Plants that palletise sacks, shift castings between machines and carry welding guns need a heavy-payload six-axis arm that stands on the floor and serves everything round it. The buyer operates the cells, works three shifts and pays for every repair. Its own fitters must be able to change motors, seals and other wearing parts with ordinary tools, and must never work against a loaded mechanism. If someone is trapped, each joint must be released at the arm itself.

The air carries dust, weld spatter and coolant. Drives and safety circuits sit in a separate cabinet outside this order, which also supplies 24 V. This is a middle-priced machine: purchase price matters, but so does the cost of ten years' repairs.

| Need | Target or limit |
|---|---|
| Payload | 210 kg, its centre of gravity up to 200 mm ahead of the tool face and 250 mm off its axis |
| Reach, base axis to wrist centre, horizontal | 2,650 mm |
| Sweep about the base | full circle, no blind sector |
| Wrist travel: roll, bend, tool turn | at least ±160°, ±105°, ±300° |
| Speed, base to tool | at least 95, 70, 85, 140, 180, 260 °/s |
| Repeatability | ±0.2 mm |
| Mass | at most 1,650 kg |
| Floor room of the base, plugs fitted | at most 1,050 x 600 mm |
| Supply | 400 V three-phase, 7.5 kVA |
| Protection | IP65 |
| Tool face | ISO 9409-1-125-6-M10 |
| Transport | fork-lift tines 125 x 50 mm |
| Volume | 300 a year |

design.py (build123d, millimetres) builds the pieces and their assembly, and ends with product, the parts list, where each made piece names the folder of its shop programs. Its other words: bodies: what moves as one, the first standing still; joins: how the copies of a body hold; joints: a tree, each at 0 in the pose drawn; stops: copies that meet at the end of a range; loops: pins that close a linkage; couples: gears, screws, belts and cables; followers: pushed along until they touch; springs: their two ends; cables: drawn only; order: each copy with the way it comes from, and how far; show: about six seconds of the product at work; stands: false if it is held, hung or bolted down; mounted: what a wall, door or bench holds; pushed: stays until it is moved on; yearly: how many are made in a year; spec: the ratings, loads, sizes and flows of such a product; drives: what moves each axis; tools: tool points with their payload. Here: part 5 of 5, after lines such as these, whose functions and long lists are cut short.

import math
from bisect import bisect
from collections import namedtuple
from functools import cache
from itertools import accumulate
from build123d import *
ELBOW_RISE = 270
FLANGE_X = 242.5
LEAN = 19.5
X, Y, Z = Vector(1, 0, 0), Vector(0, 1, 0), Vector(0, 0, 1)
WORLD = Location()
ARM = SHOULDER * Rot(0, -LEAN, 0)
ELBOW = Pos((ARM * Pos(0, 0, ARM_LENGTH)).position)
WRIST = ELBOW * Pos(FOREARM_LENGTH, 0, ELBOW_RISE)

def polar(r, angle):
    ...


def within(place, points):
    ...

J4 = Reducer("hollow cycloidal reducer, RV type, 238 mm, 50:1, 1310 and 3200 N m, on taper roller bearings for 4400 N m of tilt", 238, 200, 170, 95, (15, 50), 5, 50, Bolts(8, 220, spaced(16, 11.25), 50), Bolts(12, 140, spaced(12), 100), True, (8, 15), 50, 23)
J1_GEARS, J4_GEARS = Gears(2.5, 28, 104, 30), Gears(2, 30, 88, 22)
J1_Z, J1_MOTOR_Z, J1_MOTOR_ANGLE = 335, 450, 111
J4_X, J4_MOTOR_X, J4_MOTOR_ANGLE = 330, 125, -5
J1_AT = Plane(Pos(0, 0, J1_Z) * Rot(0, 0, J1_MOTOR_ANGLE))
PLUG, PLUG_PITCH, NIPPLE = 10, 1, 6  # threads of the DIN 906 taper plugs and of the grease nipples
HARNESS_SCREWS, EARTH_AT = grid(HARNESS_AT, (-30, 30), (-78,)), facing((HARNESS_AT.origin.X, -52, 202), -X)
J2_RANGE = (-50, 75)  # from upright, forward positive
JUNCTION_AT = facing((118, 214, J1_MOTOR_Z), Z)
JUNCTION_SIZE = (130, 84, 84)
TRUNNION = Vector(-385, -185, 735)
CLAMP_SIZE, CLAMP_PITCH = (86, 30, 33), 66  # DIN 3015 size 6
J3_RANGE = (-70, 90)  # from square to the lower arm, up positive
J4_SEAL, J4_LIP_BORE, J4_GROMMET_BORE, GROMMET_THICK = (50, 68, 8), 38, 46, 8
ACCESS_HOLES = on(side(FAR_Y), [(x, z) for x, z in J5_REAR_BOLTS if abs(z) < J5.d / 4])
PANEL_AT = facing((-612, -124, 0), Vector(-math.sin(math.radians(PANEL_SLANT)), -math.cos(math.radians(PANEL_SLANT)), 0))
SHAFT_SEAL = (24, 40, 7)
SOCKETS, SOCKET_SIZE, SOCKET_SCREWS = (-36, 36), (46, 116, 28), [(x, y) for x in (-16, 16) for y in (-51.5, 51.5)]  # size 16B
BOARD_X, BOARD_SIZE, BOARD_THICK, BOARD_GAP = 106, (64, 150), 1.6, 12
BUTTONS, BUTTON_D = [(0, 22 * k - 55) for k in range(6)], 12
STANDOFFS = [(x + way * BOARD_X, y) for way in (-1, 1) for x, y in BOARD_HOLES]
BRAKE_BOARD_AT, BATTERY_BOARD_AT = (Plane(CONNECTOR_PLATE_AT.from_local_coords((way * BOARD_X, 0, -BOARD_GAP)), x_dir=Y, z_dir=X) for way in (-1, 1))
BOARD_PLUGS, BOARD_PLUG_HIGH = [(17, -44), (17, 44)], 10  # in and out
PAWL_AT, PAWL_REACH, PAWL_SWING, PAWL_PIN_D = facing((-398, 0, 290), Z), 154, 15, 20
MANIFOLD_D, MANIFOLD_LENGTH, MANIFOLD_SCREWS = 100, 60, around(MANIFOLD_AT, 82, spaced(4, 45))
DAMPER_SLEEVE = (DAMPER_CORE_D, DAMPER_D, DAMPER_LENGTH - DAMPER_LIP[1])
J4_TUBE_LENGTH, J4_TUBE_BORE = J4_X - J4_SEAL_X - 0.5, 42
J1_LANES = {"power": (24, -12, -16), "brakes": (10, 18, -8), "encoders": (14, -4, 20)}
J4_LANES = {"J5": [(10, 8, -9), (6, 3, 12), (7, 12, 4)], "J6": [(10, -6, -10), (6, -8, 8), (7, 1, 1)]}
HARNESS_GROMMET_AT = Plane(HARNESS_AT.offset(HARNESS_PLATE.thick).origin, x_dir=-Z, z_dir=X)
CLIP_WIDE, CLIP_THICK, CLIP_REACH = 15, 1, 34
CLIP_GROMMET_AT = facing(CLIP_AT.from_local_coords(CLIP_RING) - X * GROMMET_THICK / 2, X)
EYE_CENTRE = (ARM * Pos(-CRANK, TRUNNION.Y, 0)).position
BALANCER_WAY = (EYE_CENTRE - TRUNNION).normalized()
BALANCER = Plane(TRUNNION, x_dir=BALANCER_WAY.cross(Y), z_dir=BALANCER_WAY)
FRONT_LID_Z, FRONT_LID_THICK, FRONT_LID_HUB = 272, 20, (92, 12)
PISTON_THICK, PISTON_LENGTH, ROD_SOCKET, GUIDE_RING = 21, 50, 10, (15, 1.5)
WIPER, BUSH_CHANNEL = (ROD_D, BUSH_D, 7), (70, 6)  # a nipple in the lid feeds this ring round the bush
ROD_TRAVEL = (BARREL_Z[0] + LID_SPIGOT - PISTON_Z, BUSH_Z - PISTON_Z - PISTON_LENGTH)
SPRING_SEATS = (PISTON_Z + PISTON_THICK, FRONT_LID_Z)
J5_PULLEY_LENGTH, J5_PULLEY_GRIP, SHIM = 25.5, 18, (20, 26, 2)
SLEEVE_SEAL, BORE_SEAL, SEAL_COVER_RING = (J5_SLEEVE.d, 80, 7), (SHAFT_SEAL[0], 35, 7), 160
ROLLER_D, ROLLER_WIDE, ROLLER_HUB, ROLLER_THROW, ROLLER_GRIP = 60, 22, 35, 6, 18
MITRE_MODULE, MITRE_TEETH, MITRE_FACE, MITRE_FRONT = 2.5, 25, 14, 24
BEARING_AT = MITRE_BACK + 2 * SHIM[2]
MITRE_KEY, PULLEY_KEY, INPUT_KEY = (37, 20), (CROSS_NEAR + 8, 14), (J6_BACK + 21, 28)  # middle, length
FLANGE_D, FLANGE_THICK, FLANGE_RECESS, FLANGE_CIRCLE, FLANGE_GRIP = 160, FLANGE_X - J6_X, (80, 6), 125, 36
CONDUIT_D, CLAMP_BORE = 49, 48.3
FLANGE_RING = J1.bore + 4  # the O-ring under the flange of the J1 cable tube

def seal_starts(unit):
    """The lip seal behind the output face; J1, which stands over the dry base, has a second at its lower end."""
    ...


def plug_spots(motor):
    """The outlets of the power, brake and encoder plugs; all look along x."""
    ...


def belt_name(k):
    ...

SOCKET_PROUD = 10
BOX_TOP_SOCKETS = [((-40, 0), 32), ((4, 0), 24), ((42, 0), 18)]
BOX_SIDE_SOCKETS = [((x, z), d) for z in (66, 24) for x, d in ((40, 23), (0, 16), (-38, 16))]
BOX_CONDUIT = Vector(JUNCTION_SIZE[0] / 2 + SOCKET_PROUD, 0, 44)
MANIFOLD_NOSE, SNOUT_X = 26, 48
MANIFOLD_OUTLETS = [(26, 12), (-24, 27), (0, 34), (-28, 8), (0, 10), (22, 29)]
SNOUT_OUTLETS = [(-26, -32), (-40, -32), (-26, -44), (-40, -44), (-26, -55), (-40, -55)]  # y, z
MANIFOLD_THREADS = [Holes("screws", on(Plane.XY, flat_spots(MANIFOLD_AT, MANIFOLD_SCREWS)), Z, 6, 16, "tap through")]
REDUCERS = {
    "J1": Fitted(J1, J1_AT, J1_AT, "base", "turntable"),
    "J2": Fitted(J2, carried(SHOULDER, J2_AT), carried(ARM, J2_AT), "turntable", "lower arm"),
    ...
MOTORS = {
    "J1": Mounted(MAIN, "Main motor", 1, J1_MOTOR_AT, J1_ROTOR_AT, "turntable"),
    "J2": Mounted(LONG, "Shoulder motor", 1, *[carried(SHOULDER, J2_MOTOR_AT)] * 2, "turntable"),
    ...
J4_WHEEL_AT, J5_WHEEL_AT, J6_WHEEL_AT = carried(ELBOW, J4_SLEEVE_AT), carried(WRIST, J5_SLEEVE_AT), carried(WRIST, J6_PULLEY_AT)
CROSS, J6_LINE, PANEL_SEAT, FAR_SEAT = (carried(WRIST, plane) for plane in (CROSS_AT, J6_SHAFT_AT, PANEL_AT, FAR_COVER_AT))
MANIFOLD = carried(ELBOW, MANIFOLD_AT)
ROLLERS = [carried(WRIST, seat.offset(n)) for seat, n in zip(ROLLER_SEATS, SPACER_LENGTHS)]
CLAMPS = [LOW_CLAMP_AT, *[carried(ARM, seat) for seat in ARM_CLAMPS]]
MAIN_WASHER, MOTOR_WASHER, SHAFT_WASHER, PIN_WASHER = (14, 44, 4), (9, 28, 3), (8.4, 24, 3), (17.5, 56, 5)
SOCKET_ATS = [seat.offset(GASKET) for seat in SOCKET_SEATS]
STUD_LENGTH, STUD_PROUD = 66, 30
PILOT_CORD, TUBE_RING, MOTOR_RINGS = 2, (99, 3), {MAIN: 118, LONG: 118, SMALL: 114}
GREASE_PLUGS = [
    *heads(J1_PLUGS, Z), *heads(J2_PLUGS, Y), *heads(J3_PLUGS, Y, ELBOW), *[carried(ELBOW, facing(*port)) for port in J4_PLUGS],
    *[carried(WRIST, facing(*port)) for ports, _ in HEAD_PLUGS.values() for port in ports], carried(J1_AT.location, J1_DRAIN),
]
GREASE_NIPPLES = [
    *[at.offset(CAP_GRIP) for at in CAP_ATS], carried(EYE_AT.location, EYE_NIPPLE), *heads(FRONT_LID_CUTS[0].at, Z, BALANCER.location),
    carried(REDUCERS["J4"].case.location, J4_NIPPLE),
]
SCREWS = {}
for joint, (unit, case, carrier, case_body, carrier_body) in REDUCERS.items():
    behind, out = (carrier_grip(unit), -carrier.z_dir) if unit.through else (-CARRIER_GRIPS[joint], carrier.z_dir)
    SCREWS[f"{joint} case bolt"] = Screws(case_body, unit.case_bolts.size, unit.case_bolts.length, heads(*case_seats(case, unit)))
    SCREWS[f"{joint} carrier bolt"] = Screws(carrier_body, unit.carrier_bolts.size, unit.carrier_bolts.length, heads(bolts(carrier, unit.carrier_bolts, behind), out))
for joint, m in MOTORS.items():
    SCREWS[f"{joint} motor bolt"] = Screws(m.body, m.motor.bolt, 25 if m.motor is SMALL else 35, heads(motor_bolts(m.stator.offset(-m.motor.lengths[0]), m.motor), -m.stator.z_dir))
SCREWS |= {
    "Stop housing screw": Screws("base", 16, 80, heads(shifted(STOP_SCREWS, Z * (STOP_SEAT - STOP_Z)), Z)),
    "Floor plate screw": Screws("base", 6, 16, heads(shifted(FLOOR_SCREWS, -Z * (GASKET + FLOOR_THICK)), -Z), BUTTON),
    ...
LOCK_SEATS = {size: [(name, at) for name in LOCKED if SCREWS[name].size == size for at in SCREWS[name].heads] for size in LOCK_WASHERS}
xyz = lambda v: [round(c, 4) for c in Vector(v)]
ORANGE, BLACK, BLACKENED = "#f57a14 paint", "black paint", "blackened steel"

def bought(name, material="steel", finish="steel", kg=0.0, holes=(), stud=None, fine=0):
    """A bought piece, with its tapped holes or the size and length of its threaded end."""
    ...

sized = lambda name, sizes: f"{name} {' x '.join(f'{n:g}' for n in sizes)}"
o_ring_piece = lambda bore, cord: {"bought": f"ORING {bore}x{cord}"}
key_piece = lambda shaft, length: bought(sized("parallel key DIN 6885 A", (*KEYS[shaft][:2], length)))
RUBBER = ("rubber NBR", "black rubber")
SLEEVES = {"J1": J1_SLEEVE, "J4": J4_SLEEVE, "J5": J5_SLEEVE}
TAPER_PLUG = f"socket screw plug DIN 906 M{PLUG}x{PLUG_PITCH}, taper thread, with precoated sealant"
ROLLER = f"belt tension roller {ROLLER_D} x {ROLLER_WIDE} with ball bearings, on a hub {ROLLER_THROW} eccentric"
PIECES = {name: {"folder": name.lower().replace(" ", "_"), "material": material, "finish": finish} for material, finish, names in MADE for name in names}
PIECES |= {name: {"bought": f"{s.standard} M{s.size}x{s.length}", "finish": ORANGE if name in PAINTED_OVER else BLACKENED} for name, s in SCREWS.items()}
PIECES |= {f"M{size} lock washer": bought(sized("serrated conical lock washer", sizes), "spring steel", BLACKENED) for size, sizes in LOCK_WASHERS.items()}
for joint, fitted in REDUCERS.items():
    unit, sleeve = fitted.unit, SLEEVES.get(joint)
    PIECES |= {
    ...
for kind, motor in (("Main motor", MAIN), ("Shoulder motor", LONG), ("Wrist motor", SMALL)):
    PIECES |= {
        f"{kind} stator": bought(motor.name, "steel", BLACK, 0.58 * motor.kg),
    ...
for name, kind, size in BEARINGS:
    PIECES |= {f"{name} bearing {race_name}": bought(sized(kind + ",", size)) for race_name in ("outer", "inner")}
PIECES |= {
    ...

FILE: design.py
    "Encoder cell": bought("lithium thionyl chloride cell ER14505, size AA, 3.6 V 2.6 Ah", "steel", "blue plastic", 0.018),
    "J1 tube O-ring": o_ring_piece(*TUBE_RING),
    "J1 flange O-ring": o_ring_piece(FLANGE_RING, PILOT_CORD),
    "J5 cover O-ring": o_ring_piece(SEAL_COVER_RING, PILOT_CORD),
    "J1 pinion washer": bought(sized("washer DIN 440", MAIN_WASHER)),
    "Motor shaft washer": bought(sized("washer DIN 440", MOTOR_WASHER)),
    "Rod pin washer": bought(sized("washer DIN 440", PIN_WASHER)),
    "Shaft washer": bought(sized("shaft end washer", SHAFT_WASHER)),
    "Shim": bought(sized("shim ring DIN 988", SHIM)),
    "Distribution box": bought("sealed distribution box with keyed sockets, 500 V 40 A, 70 A peak", "aluminium", BLACK, 1.4),
    "Harness manifold": bought("potted conduit end manifold for twelve leads, 500 V", "PA6", "black plastic", 0.6, MANIFOLD_THREADS),
    "Damper sleeve": bought(sized("polyurethane buffer sleeve 90 Shore A,", DAMPER_SLEEVE), "TPU", "#e8761a plastic"),
    "Conduit clamp half": bought("pipe clamp half DIN 3015 size 6, 48.3", "PP", "black plastic"),
    "Grease plug": bought(TAPER_PLUG, finish=ORANGE, stud=(PLUG, 8), fine=PLUG_PITCH),
    "Jack plug": bought(TAPER_PLUG, finish=BLACKENED, stud=(PLUG, 8), fine=PLUG_PITCH),
    "Access plug": bought(TAPER_PLUG, finish=BLACKENED, stud=(PLUG, 8), fine=PLUG_PITCH),
    "Grease nipple": bought("grease nipple DIN 71412 A M6", finish="zinc steel", stud=(NIPPLE, 5.5)),
    "Eyebolt": bought("weld-on lifting eye, ring 30 inside, 340 kg", "structural steel S355", BLACK),
    "Rod wiper": bought(sized("metal-cased rod wiper", WIPER), *RUBBER),
    "Cable clip": bought(f"P-clip DIN 3016 {J4_GROMMET_BORE} x {CLIP_WIDE}", finish="zinc steel"),
    "Guide ring": bought(sized("PTFE and bronze guide strip", GUIDE_RING), "PTFE", "brown plastic") | {"flexible": True},
    "Eye stud": {"bought": f"ROD M24x{STUD_LENGTH}"},
    "J4 tube seal": bought(sized("rotary shaft seal DIN 3760", J4_SEAL), *RUBBER),
    "Cross shaft seal": bought(sized("rotary shaft seal DIN 3760", SHAFT_SEAL), *RUBBER),
    "J5 sleeve seal": bought(sized("rotary shaft seal DIN 3760 FKM", SLEEVE_SEAL), "rubber FKM", RUBBER[1]),
    "J5 bore seal": bought(sized("rotary shaft seal DIN 3760 FKM", BORE_SEAL), "rubber FKM", RUBBER[1]),
    "J5 belt": bought(belt_name(0), "rubber CR", "black rubber"),
    "J6 belt": bought(belt_name(1), "rubber CR", "black rubber"),
    "Roller hub": bought(ROLLER),
    "Roller rim": bought(ROLLER),
    "Mitre gear": bought(f"hardened and ground Zerol mitre gear, module {MITRE_MODULE}, {MITRE_TEETH} teeth, bore 20 with keyway"),
    "Mitre key": key_piece(20, MITRE_KEY[1]),
    "Pulley key": key_piece(20, PULLEY_KEY[1]),
    "Input key": key_piece(20, INPUT_KEY[1]),
}


def one(*names):
    return [f"{name}-1" for name in names]


def some(name, *numbers):
    return [f"{name}-{k}" for k in numbers]


def every(name, count=0):
    return some(name, *range(1, (count or len(SCREWS[name].heads)) + 1))


def washers_of(name):
    size = SCREWS[name].size
    return [f"M{size} lock washer-{k}" for k, (owner, _) in enumerate(LOCK_SEATS.get(size, ()), 1) if owner == name]


def motor_copy(joint, part):
    return f"{MOTORS[joint].kind} {part}-{MOTORS[joint].number}"


def motor_fixed(joint):
    m = MOTORS[joint]
    return [motor_copy(joint, part) for part in ("stator", "brake", "encoder")] + some(f"{m.kind} bearing", 2 * m.number - 1, 2 * m.number)


def reducer_fixed(joint):
    return one(f"{joint} reducer case") + every(f"{joint} reducer seal", len(seal_starts(REDUCERS[joint].unit))) + every(f"{joint} reducer bearing", 2)


BODIES = {
    "base": [],
    "pawl": one("Stop pawl"),
    "turntable": [*one("Turntable", "Near bracket", "Far bracket", "Stop pin", "J1 cable tube", "J1 tube O-ring", "J1 flange O-ring", "J1 grommet", "Distribution box", "Conduit bracket"), *every("Fork pocket", 2), *every("Damper core", 2), *every("Damper sleeve", 2), *every("Damper washer", 2),
                  *every("Trunnion cap", 2), *every("Trunnion bearing inner", 2), *every("Conduit clamp half", 2), *every("Grease plug", 4), *every("Grease nipple", 2), *every("Bracket dowel", 2), *every("Bracket diamond pin", 2), *one("Main motor O-ring", "Shoulder motor O-ring")],
    "J1 input": one("J1 reducer input", "J1 centre gear"),
    "J1 rotor": one("J1 pinion", "J1 pinion washer"),
    "J2 rotor": one("J2 reducer input"),
    "balancer": [*one("Balancer barrel", "Front lid", "Rod bush", "Rod wiper", "Rear lid", "Eyebolt", "Outer spring", "Middle spring", "Inner spring", "Core spring"), *every("Trunnion boss", 2), *every("Trunnion bearing outer", 2),
                 *every("Jack plug", 2), "Grease nipple-4"],
    "rod": [*one("Piston", "Guide ring", "Piston rod", "Eye stud", "Rod eye", "Eye bearing outer"), "Grease nipple-3"],
    "lower arm": [*one("Lower arm", "Elbow cap", "Rod pin", "Pin sleeve", "Rod pin washer", "Eye bearing inner", "Hole cap"), *every("Core cover", 2), *every("End cap", 2), *some("Conduit clamp half", 3, 4, 5, 6)],
    "elbow": [*one("Elbow housing", "Manifold bracket", "Harness manifold", "J4 tube seal", "J4 grommet", "Wrist motor O-ring"), "Shoulder motor O-ring-2", *some("Grease plug", 5, 6, 7, 8), "Grease nipple-5",
              *[copy for name in ("Damper core", "Damper sleeve", "Damper washer") for copy in some(name, 3, 4)]],
    "J3 rotor": one("J3 reducer input"),
    "J4 input": one("J4 reducer input", "J4 centre gear"),
    "J4 rotor": one("J4 pinion", "Motor shaft washer"),
    "forearm": [*one("Forearm", "J4 cable tube", "Cable clip", "Panel gasket", "Forearm panel", "Cover gasket", "Wrist cover", "Far gasket", "Far cover", "J5 belt", "J6 belt", "Short roller spacer", "Long roller spacer", "Support bearing outer"), *every("Roller hub", 2),
                *one("J5 seal cover", "J5 cover O-ring", "J5 sleeve seal"), "J4 grommet-2", *every("Access plug", len(ACCESS_HOLES))],
    "J5 input": one("J5 reducer input", "J5 bore seal", "J5 pulley", "Pulley bearing outer"),
    "J5 rotor": ["J5 motor pulley-1", "Motor shaft washer-2"],
    "J6 rotor": ["J6 motor pulley-1", "Motor shaft washer-3"],
    "J5 roller": ["Roller rim-1"],
    "J6 roller": ["Roller rim-2"],
    "head": [*one("Wrist head", "Head journal", "Support bearing inner", "Cross shaft seal", "Bearing cartridge", "Bearing spacer"), *every("Shaft bearing outer", 3), *some("Grease plug", *range(9, 15))],
    "cross shaft": [*one("Cross shaft", "J6 pulley", "Pulley key", "Mitre gear", "Mitre key", "Pulley bearing inner", "Shaft bearing inner"), *every("Shim", 3), *every("Shaft washer", 2)],
    "J6 input": [*one("J6 shaft", "J6 reducer input", "Input key"), "Mitre gear-2", "Mitre key-2", *some("Shaft bearing inner", 2, 3), *some("Shim", 4, 5), "Shaft washer-3"],
    "flange": one("Tool flange"),
}
for joint, fitted in REDUCERS.items():
    BODIES[fitted.case_body] += reducer_fixed(joint) + one(f"{joint} pilot O-ring")
    BODIES[fitted.carrier_body] += one(f"{joint} reducer carrier", f"{joint} dowel") + one(f"{joint} face O-ring") * (joint in SLEEVES)
    BODIES[MOTORS[joint].body] += motor_fixed(joint)
    BODIES[f"{joint} rotor"] += [motor_copy(joint, "rotor"), motor_copy(joint, "key")]
for name, s in SCREWS.items():
    BODIES[s.body] += every(name) + washers_of(name)

JOINS = [
    *[[piece, "Balancer barrel-1", "weld"] for piece in ("Front lid-1", "Eyebolt-1", *every("Trunnion boss", 2))],
    *[[copy, seat, "press"] for name, count, seat in (
        ("Stop dowel", 1, "Base-1"), ("Stop diamond pin", 1, "Base-1"), ("Stop buffer", 2, "Stop housing-1"),
        ("Bracket dowel", 2, "Turntable-1"), ("Bracket diamond pin", 2, "Turntable-1")) for copy in every(name, count)],
    ["J4 grommet-2", "Cable clip-1", "clamp"],
    *[[f"{joint} dowel-1", f"{joint} reducer carrier-1", "press"] for joint in REDUCERS],
    # Pressing a standoff in clinches the plate's metal into a groove under its head; head and groove aren't drawn
    *[[post, "Connector plate-1", "press"] for post in every("Standoff", len(STANDOFFS))],
    *[[button, "Brake board-1", "solder"] for button in every("Release button", len(BUTTONS))],
    ["Battery holder-1", "Battery board-1", "solder"],
    ["Encoder cell-1", "Battery holder-1", "snap"],
    ["J1 grommet-2", "Harness plate-1", "press"],
    *[[cap, f"{joint} reducer carrier-1", "press"] for cap, joint in zip(every("End cap", 2), ("J2", "J3"))],
    *[[f"Trunnion bearing outer-{k}", f"Trunnion boss-{k}", "press"] for k in (1, 2)],
    # Oil-proof anaerobic retaining compound seals the tube in the carrier, and turns it against the drag of its lip seal.
    ["J4 cable tube-1", "J4 reducer carrier-1", "glue"],
    *[[f"Shaft bearing outer-{k}", f"{seat}-1", "press"] for k, seat in enumerate(("Wrist head", "Bearing cartridge", "Bearing cartridge"), 1)],
    *[[f"Shaft bearing inner-{k}", f"{seat}-1", "press"] for k, seat in enumerate(("Cross shaft", "J6 shaft", "J6 shaft"), 1)],
    *[[*one(piece, seat), "press"] for piece, seat in (
        ("Rod bush", "Front lid"), ("Eye bearing outer", "Rod eye"), ("J4 tube seal", "Elbow housing"),
        ("Rod wiper", "Front lid"), ("J5 sleeve seal", "J5 seal cover"), ("J5 bore seal", "J5 reducer input"), ("Pulley bearing inner", "Cross shaft"),
        ("Hole cap", "Lower arm"), ("J1 grommet", "J1 cable tube"), ("J4 grommet", "Elbow housing"), ("Cross shaft seal", "Wrist head"), ("Support bearing outer", "Forearm"), ("Support bearing inner", "Head journal"))],
]


def hinge(name, on_body, moves, at, axis, limits=None):
    return {"name": name, "type": "hinge", "on": on_body, "moves": moves, "at": xyz(at), "axis": xyz(axis)} | ({"range": list(limits)} if limits else {})


JOINTS = [
    hinge("J1", "base", "turntable", J1_AT.origin, Z, (-180, 180)),
    hinge("J2", "turntable", "lower arm", REDUCERS["J2"].case.origin, Y, [a + LEAN for a in J2_RANGE]),
    hinge("J3", "lower arm", "elbow", REDUCERS["J3"].case.origin, -Y, [a + LEAN for a in J3_RANGE]),
    hinge("J4", "elbow", "forearm", REDUCERS["J4"].case.origin, X, (-185, 185)),
    hinge("J5", "forearm", "head", WRIST.position, Y, (-120, 120)),
    hinge("J6", "head", "flange", REDUCERS["J6"].case.origin, X, (-360, 360)),
    hinge("pawl", "base", "pawl", PAWL_AT.origin, Z, (-PAWL_SWING, PAWL_SWING)),
    hinge("balancer", "turntable", "balancer", TRUNNION, Y, (-39, 10)),
    {"name": "rod", "type": "slide", "on": "balancer", "moves": "rod", "at": xyz(BALANCER.offset(FRONT_LID_Z).origin), "axis": xyz(BALANCER_WAY), "range": [round(n, 2) for n in ROD_TRAVEL]},
    *[hinge(f"{joint} rotor", m.body, f"{joint} rotor", m.rotor.origin, m.rotor.z_dir) for joint, m in MOTORS.items()],
    hinge("J1 input", "turntable", "J1 input", J1_AT.origin, Z),
    hinge("J4 input", "elbow", "J4 input", J4_WHEEL_AT.origin, X),
    hinge("J5 input", "forearm", "J5 input", J5_WHEEL_AT.origin, -Y),
    hinge("J6 input", "head", "J6 input", J6_LINE.offset(BEARING_AT).origin, X),
    hinge("cross shaft", "head", "cross shaft", CROSS.origin, -Y),
    *[hinge(f"{joint} roller", "forearm", f"{joint} roller", at.from_local_coords((ROLLER_THROW, 0, 0)), -Y) for joint, at in zip(("J5", "J6"), ROLLERS)],
]
INPUTS = {"J1": "J1 input", "J2": "J2 rotor", "J3": "J3 rotor", "J4": "J4 input", "J5": "J5 input", "J6": "J6 input"}
INPUT_WAYS = {"J1": 1, "J2": 1, "J3": 1, "J4": -1, "J5": 1, "J6": -1}
COUPLES = [
    *[{"follows": INPUTS[joint], "drive": joint, "ratio": INPUT_WAYS[joint] * fitted.unit.ratio, "between": one(f"{joint} reducer input", f"{joint} reducer carrier"), "unit": True} for joint, fitted in REDUCERS.items()],
    {"follows": "J1 rotor", "drive": "J1 input", "ratio": J1_GEARS.wheel / J1_GEARS.pinion, "between": one("J1 pinion", "J1 centre gear")},
    {"follows": "J4 rotor", "drive": "J4 input", "ratio": -J4_GEARS.wheel / J4_GEARS.pinion, "between": one("J4 pinion", "J4 centre gear")},
    {"follows": "J5 rotor", "drive": "J5 input", "between": one("J5 motor pulley", "J5 pulley"), "belt": "J5 belt-1"},
    {"follows": "cross shaft", "drive": "J6 input", "ratio": 1, "between": every("Mitre gear", 2)},
    {"follows": "J6 rotor", "drive": "cross shaft", "between": one("J6 motor pulley", "J6 pulley"), "belt": "J6 belt-1"},
]
# The motors give 35 and 87 N m (J1), 44 and 102 (J2, J3), 11.5 and 29 (J4 to J6), and the gearing passes 80% of it, up to the reducer's own limit.
# The J5 and J6 reducers are rated for the wrist's full moments; their drives limit the peaks, which spares the belts and mitre gears.
RATINGS = {"J1": (3900, 9800, 110), "J2": (7000, 17500, 83), "J3": (4900, 12250, 99), "J4": (1301, 3000, 158), "J5": (1301, 1960, 206), "J6": (706, 1029, 300)}  # N m rated, N m peak, degrees a second
DRIVES = [
    {"joint": joint, "by": [motor_copy(joint, "stator"), motor_copy(joint, "rotor")], "rated": rated, "peak": peak, "speed": speed, "brake": True} | ({"with": "J5"} if joint == "J6" else {})
    for joint, (rated, peak, speed) in RATINGS.items()
]


# ---------------------------------------------------------------- Cables
def cable(d, *stations, finish="black rubber"):
    """A cable through (body, point) stations; a third item is its heading there, and without one it runs on smoothly."""
    points = [Vector(s[1]) for s in stations]
    smooth = lambda k: (points[k] - points[k - 1]).normalized() + (points[k + 1] - points[k]).normalized()
    return {"d": d, "finish": finish, "through": [[s[0], xyz(s[1]), xyz((s[2] if len(s) > 2 else smooth(k)).normalized())] for k, s in enumerate(stations)]}


def via(body, place, *points):
    return [(body, p) for p in within(place, points)]


def motor_plug(joint, k):
    m = MOTORS[joint]
    return m.body, m.stator.from_local_coords(plug_spots(m.motor)[k]), -m.stator.x_dir


def box_top(k, way):
    return "turntable", JUNCTION_AT.from_local_coords((*BOX_TOP_SOCKETS[k][0], JUNCTION_SIZE[2] + SOCKET_PROUD)), way


def box_side(k):
    x, z = BOX_SIDE_SOCKETS[k][0]
    return "turntable", JUNCTION_AT.from_local_coords((x, JUNCTION_SIZE[1] / 2 + SOCKET_PROUD, z)), Y


def manifold_back(k):
    return "elbow", MANIFOLD.from_local_coords((*MANIFOLD_OUTLETS[k], -MANIFOLD_LENGTH)), Y


def socket_back(k, y=0):
    return "base", SOCKET_ATS[k].from_local_coords((0, y, -22)), X


def board_plug(board, k):
    return "base", board.from_local_coords((*BOARD_PLUGS[k], BOARD_THICK + BOARD_PLUG_HIGH)), X * (1 if k else -1)


# The J1 harness lies in a loose turn round the base's drum, so that 1.5 m of it share the twist: x, y, z, heading
J1_LOOP = [(-215, 0, 118, 0), (-108, -77, 92, -72), (0, -155, 56, 0), (148, -7, 56, 90), (0, 140, 56, 180), (-80, 140, 56, 180), (-130, 120, 56, 225), (-150, 70, 56, 270), (-130, 20, 56, 315), (-80, 0, 56, 0)]


def up_j1(lane):
    """Through the harness plate, round the drum, and up the tube. Only the two grommets hold it."""
    _, x, y = J1_LANES[lane]
    loop = [("base", Vector(*p) + Vector(*polar(y, a + 90), -x), Vector(polar(1, a))) for *p, a in J1_LOOP]
    return [("base", HARNESS_GROMMET_AT.from_local_coords((x, y, -6)), X), *loop, ("base", (x, y, J1_LOOP[-1][2] - J1_LOOP[-1][0]), Z), ("turntable", (x, y, J1_MOTOR_Z), Z)]


def wrist_lead(joint, k, outlet, *points):
    """From the manifold's snout through the J4 tube, in its lane, and on in a slack bow to the clip and a wrist motor; 0.6 m of it share the twist."""
    d, y, z = J4_LANES[joint][k]
    mouth, end = ((ELBOW * Pos(x, y, ELBOW_RISE + z)).position for x in (J4_MOTOR_X, J4_X + 45))
    start = ("elbow", MANIFOLD.from_local_coords((SNOUT_X, *SNOUT_OUTLETS[outlet])), X)
    bow, *clip = within(WRIST, [(-710, y - 42, z + 24), *[CLIP_GROMMET_AT.from_local_coords((y, z, run)) for run in (-8, 16)]])
    return cable(d, start, ("elbow", mouth, X), *[("forearm", p, X) for p in (end, bow, *clip)], *via("forearm", WRIST, *points), motor_plug(joint, k))


def in_clamp(body, k):
    middle, along = CLAMPS[k].offset(CLAMP_SIZE[2]).origin, CLAMPS[k].y_dir
    return [(body, middle + along * side * CLAMP_SIZE[1] / 2, along) for side in (-1, 1)]


MAIN_LEADS, WRIST_LEADS = (15, 7, 8), (10, 6, 7)  # power, brake, encoder
# Every cable that passes a joint is robot cable, rated for 360 degrees of twist a metre; J1 asks 120 and J4 310.
# Rails. The cabinet holds the fuses of every rail, the six drives, the 24 V supply and the two-channel stop circuit, which takes the drives' torque off and drops the brakes.
#   Motor power: 3 x 400 V and earth from each drive; 21 A rated and 52 A peak to J1, 26 A and 60 A to J2 and J3 (4 x 4 mm2), 11 A and 28 A to J4, J5 and J6 (4 x 1.5 mm2).
#     Power socket, power harness up J1, distribution box; thence the J1 and J2 power leads, and by the conduit and manifold those of J3 to J6.
#     Each motor's earth core earths the link that it is bolted to; the base has its own lead, and the connector plate its sockets' frames.
#     The J5 and J6 motors are sealed in, and give their heat through their flanges to the forearm.
#   Brakes: 24 V, 1.1 A each for J1 to J3 and 0.8 A each for J4 to J6, from the cabinet's six brake outputs.
#     Signal socket, brake board (a diode from each output, a release button and a 36 V suppressor for each brake, which closes it in about 0.03 s), brake harness, and the six brake leads.
#   Encoders and winding thermistors: 5 V 0.15 A each and a serial pair, from each drive's feedback input; 3.6 V 0.3 mA from a cell, through a fuse and a diode, keeps their turns.
#     Signal socket, battery board, encoder harness, and the six encoder leads.
CABLES = [
    cable(J1_LANES["power"][0], socket_back(0), *up_j1("power"), *via("turntable", WORLD, (6, 8, 560), (42, 66, 640), (80, 160, 640)), box_top(0, -Z)),
    cable(10, socket_back(1, 28), *via("base", WORLD, (-395, 8, 100), (-370, -45, 92), (-405, -86, 89)), board_plug(BRAKE_BOARD_AT, 0)),
    cable(12, socket_back(1, -10), *via("base", WORLD, (-380, 46, 138), (-346, 88, 114), (-392, 122, 91)), board_plug(BATTERY_BOARD_AT, 0)),
    cable(J1_LANES["brakes"][0], board_plug(BRAKE_BOARD_AT, 1), *via("base", WORLD, (-385, -82, 165), (-335, -52, 108)), *up_j1("brakes"), *via("turntable", WORLD, (30, 18, 520), (62, 90, 570), (125, 165, 605)), box_top(2, -Z)),
    cable(J1_LANES["encoders"][0], board_plug(BATTERY_BOARD_AT, 1), *via("base", WORLD, (-350, 80, 158)), *up_j1("encoders"), *via("turntable", WORLD, (20, 40, 545), (58, 96, 598), (104, 160, 622)), box_top(1, -Z)),
    cable(6, socket_back(0, -32), *via("base", WORLD, (-370, -44, 176), (-290, -52, 150)), ("base", EARTH_AT.from_local_coords((0, 18, 3.3)), Vector(0.15, 0, 1)), finish="#9acd32 plastic"),
    cable(MAIN_LEADS[0], box_side(0), *via("turntable", WORLD, (150, 334, 566), (100, 316, 668), (40, 275, 730)), motor_plug("J1", 0)),
    cable(MAIN_LEADS[1], box_side(1), *via("turntable", WORLD, (92, 330, 560), (-30, 330, 690), (-120, 270, 739)), motor_plug("J1", 1)),
    cable(MAIN_LEADS[2], box_side(2), *via("turntable", WORLD, (66, 318, 562), (10, 312, 770), (-48, 278, 812)), motor_plug("J1", 2)),
    cable(MAIN_LEADS[0], box_side(3), *via("turntable", WORLD, (205, 362, 492), (300, 400, 570)), motor_plug("J2", 0)),
    cable(MAIN_LEADS[1], box_side(4), *via("turntable", WORLD, (128, 362, 505), (162, 398, 592)), motor_plug("J2", 1)),
    cable(MAIN_LEADS[2], box_side(5), *via("turntable", WORLD, (108, 410, 484), (218, 474, 545)), motor_plug("J2", 2)),
    cable(
        CONDUIT_D, ("turntable", JUNCTION_AT.from_local_coords(BOX_CONDUIT), X),
        *via("turntable", WORLD, (300, 150, 455), (328, 0, 402), (328, -190, 390), (274, -277, 445), (232, -310, 475), (175, -404, 506)), *in_clamp("turntable", 0),
        *via("turntable", WORLD, (285, -415, 640)), *via("lower arm", WORLD, (430, -345, 660), (465, -325, 730), (388, -318, 838)), *in_clamp("lower arm", 1), *in_clamp("lower arm", 2),
        *via("lower arm", ARM, (-120, -314, 1145), (-116, -294, 1243)), *via("elbow", ELBOW, (-28, -228, 226)),
        ("elbow", MANIFOLD.offset(MANIFOLD_NOSE).origin, Y), finish="#b4b4b0 plastic"),
    cable(MAIN_LEADS[0], manifold_back(3), *via("elbow", ELBOW, (-70, 190, 350), (-78, 350, 230)), motor_plug("J3", 0)),
    cable(MAIN_LEADS[1], manifold_back(5), *via("elbow", ELBOW, (30, 170, 372), (70, 350, 240)), motor_plug("J3", 1)),
    cable(MAIN_LEADS[2], manifold_back(2), *via("elbow", ELBOW, (-22, 210, 412), (-8, 425, 280)), motor_plug("J3", 2)),
    cable(WRIST_LEADS[0], manifold_back(4), *via("elbow", ELBOW, (-22, 130, 384), (-23, 205, 396), (-25, 240, 354), (-25, 200, 315)), motor_plug("J4", 0)),
    cable(WRIST_LEADS[1], manifold_back(0), *via("elbow", ELBOW, (4, 170, 348), (0, 245, 285), (-16, 215, 212)), motor_plug("J4", 1)),
    cable(WRIST_LEADS[2], manifold_back(1), *via("elbow", ELBOW, (-48, 160, 368), (-54, 232, 320), (-62, 212, 265)), motor_plug("J4", 2)),
    wrist_lead("J5", 0, 5, (-410, 68, -57), (-330, 68, -57)),
    wrist_lead("J6", 0, 1),
    wrist_lead("J5", 1, 2, (-410, 66, 58), (-330, 66, 58)),
    wrist_lead("J6", 1, 0),
    wrist_lead("J5", 2, 4, (-430, 76, 26), (-356, 86, 46), (-310, 87, 20)),
    wrist_lead("J6", 2, 3),
]


# ---------------------------------------------------------------- Order of assembly
def put(copies, way=None, travel=60):
    copies = [copies] if isinstance(copies, str) else copies
    return {"put": copies} | ({"from": xyz(way), "travel": travel} if way else {})


def put_by(copies, *moves):
    return put(copies) | {"path": [xyz(move) for move in moves]}


def group(name, *members):
    return {"group": name, "steps": list(members)}


def driven(*names):
    """One step for the screws of a set that come from the same side, after one for their lock washers."""
    sides = {}
    for name in names:
        for kind, copies in enumerate((washers_of(name), every(name))):
            for copy, at in zip(copies, SCREWS[name].heads):
                sides.setdefault((name, kind, *xyz(at.z_dir)), []).append(copy)
    return [put(copies, Vector(*way), SCREWS[name].length + 5) for (name, _, *way), copies in sides.items()]

def reducer_group(joint):
    fitted = REDUCERS[joint]
    out = fitted.case.z_dir
    face = [put(f"{joint} face O-ring-1", out, 10)] if joint in SLEEVES else []
    own = {"J1": plugged(15), "J4": [put("J4 cable tube-1", out, J4_TUBE_LENGTH + 10), nipple_in(5)], "J5": [put("J5 bore seal-1", -out, 20), put("J5 cover O-ring-1", -out, 30)]}
    return group(
        f"{joint} reducer", put(reducer_fixed(joint) + one(f"{joint} reducer carrier", f"{joint} reducer input")),
        put(f"{joint} pilot O-ring-1", -out), put(f"{joint} dowel-1", out, 30), *face, *own.get(joint, []))


def motor_group(joint, *on_shaft):
    m = MOTORS[joint]
    seal = [put(motor_copy(joint, "O-ring"), m.stator.z_dir, 90)] if m.body != "forearm" else []
    return group(f"{joint} motor", put(motor_fixed(joint) + [motor_copy(joint, "rotor")]), *seal, put(motor_copy(joint, "key"), m.rotor.x_dir, 20), *on_shaft)


def shaft_bearing(k, way):
    return put([f"Shaft bearing outer-{k}", f"Shaft bearing inner-{k}"], way, 100)


def plugged(*numbers):
    return [put(f"Grease plug-{k}", GREASE_PLUGS[k - 1].z_dir, 20) for k in numbers]


def nipple_in(k):
    return put(f"Grease nipple-{k}", GREASE_NIPPLES[k - 1].z_dir, 20)


def dampers(screw_name, *numbers):
    fitted = [(group(f"damper {k}", put(f"Damper core-{k}"), put(f"Damper sleeve-{k}", Y, 120)), put(f"@damper {k}", -Y, 60)) for k in numbers]
    return [*[step for pair in fitted for step in pair], put(some("Damper washer", *numbers), Y, 50), *driven(screw_name)]


def belt_steps(joint, spacer, k):
    return [{"put": one(f"{joint} belt"), "in_place": "wound"}, put(f"{spacer} roller spacer-1", -Y, 80), put([f"Roller hub-{k}", f"Roller rim-{k}"], -Y, 60), *driven(f"{joint} roller screw")]


def clamp(k):
    return [put(copy, -Y, 40) for copy in some("Conduit clamp half", 2 * k + 1, 2 * k + 2)]


BACK = -BALANCER_WAY
ORDER = [
    # base and turntable
    put("Base-1"),
    put(one("Stop dowel", "Stop diamond pin"), Z), put("Stop housing-1", Z), *driven("Stop housing screw"), put(every("Stop buffer", 2), Z), put("Stop pawl-1", Z), put("Pawl pivot-1", Z),
    reducer_group("J1"), put("@J1 reducer", Z), *driven("J1 case bolt"), put("J1 centre gear-1", Z), *driven("J1 gear screw"),
    group("turntable", put("Turntable-1"), put(every("Bracket dowel", 2) + every("Bracket diamond pin", 2), Z), put("Near bracket-1", Z), put("Far bracket-1", Z), put("Stop pin-1", -Z, 80), *driven("Near bracket screw", "Far bracket screw", "Stop pin screw"),
          *plugged(1, 2, 3, 4)),
    put("@turntable", Z, 120), *driven("J1 carrier bolt"),
    group("J1 tube", put("J1 cable tube-1"), put("J1 tube O-ring-1", Z, 20), put("J1 grommet-1", Z, 20)), put("J1 flange O-ring-1", -Z, 230), put("@J1 tube", -Z, 460), *driven("J1 tube screw"),
    put("Floor gasket-1", -Z, 20), put("Floor plate-1", -Z, 20), *driven("Floor plate screw"),
    motor_group("J1", put("J1 pinion-1", -Z, 80), put("J1 pinion washer-1", -Z, 10), *driven("J1 pinion screw")), put("@J1 motor", Z, 120), *driven("J1 motor bolt"),
    put("Distribution box-1", Z), *driven("Distribution box screw"),
    put("Fork pocket-1", -Y), put("Fork pocket-2", Y), *driven("Fork pocket screw"),
    # shoulder and lower arm
    reducer_group("J2"), put("@J2 reducer", -Y, 110), *driven("J2 case bolt"),
    motor_group("J2"), put("@J2 motor", Y, 100), *driven("J2 motor bolt", "J2 draw screw"), put("End cap-1", -Y, 20),
    *dampers("Damper screw", 1, 2),
    group("lower arm", put("Lower arm-1"), put(every("Core cover", 2), Y, 20), *driven("Core cover screw"), put("Hole cap-1", Y, 20)),
    put_by("@lower arm", -Y * 25, Z * 700), *driven("J2 carrier bolt"),
    # balancer: its springs are loaded under a press, and two jacking screws hold its rod out until the pin is in
    group("piston", put("Piston-1"), {"put": ["Guide ring-1"], "in_place": "wound"}, put("Piston rod-1", BALANCER_WAY, 20), *driven("Piston screw")),
    group("eye", put("Rod eye-1"), put(one("Eye bearing outer", "Eye bearing inner"), -Y, 40), nipple_in(3)),
    group("balancer", put("Balancer barrel-1"), put("Trunnion boss-1", -Y, 20), put("Trunnion boss-2", Y, 20), put("Eyebolt-1", BALANCER.x_dir, 20), put("Front lid-1", BALANCER_WAY), put("Rod bush-1", BACK, 500),
          put(one("Outer spring", "Middle spring", "Inner spring", "Core spring"), BACK, 500), put("@piston", BACK, 620), put("Rear lid-1", BACK, 20), *driven("Rear lid screw"),
          put("Rod wiper-1", BALANCER_WAY), nipple_in(4), put("Eye stud-1", BALANCER_WAY), put("@eye", BALANCER_WAY),
          *[put([f"Trunnion bearing outer-{k}", f"Trunnion bearing inner-{k}"], way, 30) for k, way in ((1, -Y), (2, Y))]),
    put("@balancer", BACK, 700), put("Trunnion cap-1", -Y, 70), put("Trunnion cap-2", Y, 70), *driven("Trunnion cap screw"), nipple_in(1), nipple_in(2),
    put("Rod pin-1", -Y, 200), *[put_by(copy, Y * 50, -X * 25, Z * 400) for copy in [*one("Pin sleeve", "Rod pin washer"), *washers_of("Rod pin screw"), "Rod pin screw-1"]], put(every("Jack plug", 2), BACK, 20),
    # wrist
    group("head", put("Wrist head-1"), *plugged(*range(9, 15)), shaft_bearing(1, Y), put("Cross shaft seal-1", -Y, 20)),
    # These two bearings are pressed on at the bench, where an anvil backs them.
    group("cross shaft", put("J5 pulley-1"), put(one("Pulley bearing outer", "Pulley bearing inner"), -Y, 100), put("Cross shaft-1", Y, 120), put("Mitre key-1", X, 20)),
    group("journal", put("Head journal-1"), put(one("Support bearing outer", "Support bearing inner"), Y, 30)),
    group("cartridge", put("Bearing cartridge-1"), shaft_bearing(3, -X), put("Bearing spacer-1", -X, 90), put("J6 shaft-1", -X, 160), shaft_bearing(2, -X), put("Shim-5", -X), put("Shim-4", -X),
          put(["Mitre key-2", "Input key-1"], J6_LINE.x_dir, 20), put("Mitre gear-2", -X), put("Shaft washer-3", -X, 10), *driven("Mitre gear screw")),
    group("seal cover", put("J5 seal cover-1"), put("J5 sleeve seal-1", -Y, 20)), group("clip", put("Cable clip-1"), put("J4 grommet-2", X, 20)),
    # The J5 reducer goes in through the fork's gap, ahead of the head. The head's journal is bolted last, once the support bearing has centred it.
    motor_group("J5"), motor_group("J6"), reducer_group("J4"), reducer_group("J5"), reducer_group("J6"),
    group("forearm", put("Forearm-1"), put("@J5 motor", Y, 280), put("@J6 motor", Y, 280), *driven("J5 motor bolt", "J6 motor bolt"),
          put_by("@J5 reducer", Y * 45, X * 240), put_by(every("J5 case bolt"), Y * 90, X * 260), put(every("Access plug", len(ACCESS_HOLES)), Y, 20),
          put_by("@head", Y * 12, X * 220), *driven("J5 carrier bolt"), put("@seal cover", -Y, 70), *driven("Seal cover screw"),
          *[put_by(copy, -Y * 37, X * 240) for copy in ("Shim-3", "Shim-2", "Mitre gear-1")], put("@cross shaft", -Y, 240), *driven("J5 pulley screw"),
          put("Shaft washer-2", Y), *driven("Cross shaft screw"), put("@journal", Y), *driven("Journal screw"),
          put("@cartridge", X, 200), *driven("Cartridge screw"), put("@J6 reducer", X), *driven("J6 case bolt"), put("Tool flange-1", X, 20), *driven("J6 carrier bolt"),
          put("Shim-1", -Y, 30), put("Pulley key-1", X, 20),
          put(one("J5 motor pulley", "J6 motor pulley", "J6 pulley"), -Y), put(["Motor shaft washer-2", "Motor shaft washer-3", "Shaft washer-1"], -Y, 30), *driven("J5 end screw", "J6 end screw", "J6 pulley screw"),
          *belt_steps("J5", "Short", 1), *belt_steps("J6", "Long", 2),
          put("@clip", -Y, 240), *driven("Clip screw"),
          put("Cover gasket-1", -Y), put("Wrist cover-1", -Y), put("Far gasket-1", Y, 10), put("Far cover-1", Y, 10), put("Panel gasket-1", PANEL_AT.z_dir, 30), put("Forearm panel-1", PANEL_AT.z_dir, 30),
          *driven("Wrist cover screw", "Far cover screw", "Panel screw"),
          put("@J4 reducer", -X, 30), *driven("J4 carrier bolt"), put("J4 centre gear-1", -X, 130), *driven("J4 gear screw")),
    # elbow, and the whole upper arm on to the lower arm
    reducer_group("J3"), motor_group("J3"), motor_group("J4", put("J4 pinion-1", X), put("Motor shaft washer-1", X, 10), *driven("J4 end screw")),
    group("manifold", put("Manifold bracket-1"), put("Harness manifold-1", Y, 40), *driven("Manifold screw")),
    group("upper arm", put("Elbow housing-1"), put("J4 grommet-1", X, 160), put("J4 tube seal-1", X, 160), *plugged(5, 6, 7, 8), *dampers("J3 damper screw", 3, 4),
          put("@J3 reducer", -Y, 110), *driven("J3 case bolt"), put("@J3 motor", Y, 100), *driven("J3 motor bolt", "J3 draw screw"), put("End cap-2", -Y, 20),
          put("@forearm", X, 200), *[put_by(copy, X * 55, at.origin - REDUCERS["J4"].case.offset(-J4.flange[0]).origin) for copy, at in zip(every("J4 case bolt"), SCREWS["J4 case bolt"].heads)],
          put("@J4 motor", -X, 80), *driven("J4 motor bolt"), put("@manifold", -Y, 100), *driven("Manifold bracket screw")),
    put("@upper arm", Y, 90), *driven("J3 carrier bolt"), put("Elbow cap-1", -Y), *driven("Elbow cap screw"),
    # harness
    put("Conduit bracket-1", -Y, 20), *driven("Conduit bracket screw"), *clamp(0), *clamp(1), *clamp(2), *driven("Low clamp screw", "Arm clamp screw"),
    group("harness plate", put("Harness plate-1"), put("J1 grommet-2", -X, 20)), put("@harness plate", -X, 260), put("Earth tag-1", -X, 260), *driven("Harness plate screw", "Earth screw"),
    group("brake board", put("Brake board-1"), put(every("Release button", len(BUTTONS)), -X, 10), put(every("Button O-ring", len(BUTTONS)), -X, 10)),
    group("battery board", put("Battery board-1"), put("Battery holder-1", -X, 10)),
    group("connector plate", put("Connector plate-1"), put(every("Standoff", len(STANDOFFS)), -X, 20), put(every("Socket gasket", 2), -X, 10), put(every("Connector socket", 2), -X, 30),
          put(every("Sealing washer", 2 * len(SOCKET_SCREWS)), -X, 30), put(["@brake board"], X, 30), put(["@battery board"], X, 30), *driven("Socket screw", "Board screw")),
    put("Connector gasket-1", -X, 10), put("@connector plate", -X, 50), *driven("Connector plate screw"), put(every("Connector hood", 2), -X, 20),
    put("Encoder cell-1", -X, 30), put("Cell gasket-1", -X, 10), put("Cell cover-1", -X, 10), put(some("Sealing washer", 9, 10, 11, 12), -X, 10), *driven("Cell cover screw"),
]


def reach(j1, j2, j3, j4, j6, seconds):
    return {"move": {"J1": j1, "J2": j2, "J3": j3, "J4": j4, "J5": 90 - j2 + j3, "J6": j6}, "seconds": seconds}


product = {
    "name": "Chaifu six-axis robot arm",
    "yearly": 300,
    "pieces": PIECES,
    "bodies": BODIES,
    "joins": JOINS,
    "joints": JOINTS,
    "stops": [
        *[{"joint": "pawl", "at": a, "between": ["Stop pawl-1", buffer]} for a, buffer in zip((-PAWL_SWING, PAWL_SWING), every("Stop buffer", 2))],
        *[{"joint": "rod", "at": round(n, 2), "between": one("Piston", end)} for n, end in zip(ROD_TRAVEL, ("Rear lid", "Rod bush"))],
    ],
    "loops": [{"between": ["rod", "lower arm"], "at": xyz(EYE_CENTRE), "axis": xyz(Y)}],
    "couples": COUPLES,
    "followers": [{"joint": "pawl", "between": one("Stop pawl", "Stop pin"), "pushed": True}],
    "springs": [
        {"copy": f"{name} spring-1", "from": ["rod", xyz(BALANCER.offset(SPRING_SEATS[0]).origin)], "to": ["balancer", xyz(BALANCER.offset(SPRING_SEATS[1]).origin)]}
        for name in ("Outer", "Middle", "Inner", "Core")
    ],
    "drives": DRIVES,
    "tools": [{"on": "Tool flange-1", "at": xyz((WRIST * Pos(FLANGE_X, 0, 0)).position), "payload_kg": 210}],
    "cables": CABLES,
    "order": ORDER,
    "show": [reach(-50, 60, 25, 0, -90, 1.3), reach(-50, 25, 20, 0, -90, 0.7), reach(45, 25, 20, 95, 90, 1.5), reach(45, 65, 20, 0, 180, 1.1), {"move": dict.fromkeys(RATINGS, 0), "seconds": 1.4}],
    "stands": False,
    "mounted": ["Base-1"],
    "spec": {"grams": 1460000, "volts": 400, "watts": 7500, "ip": 65, "mates": [["Tool flange-1", f"PCD {FLANGE_CIRCLE}"]]},
}
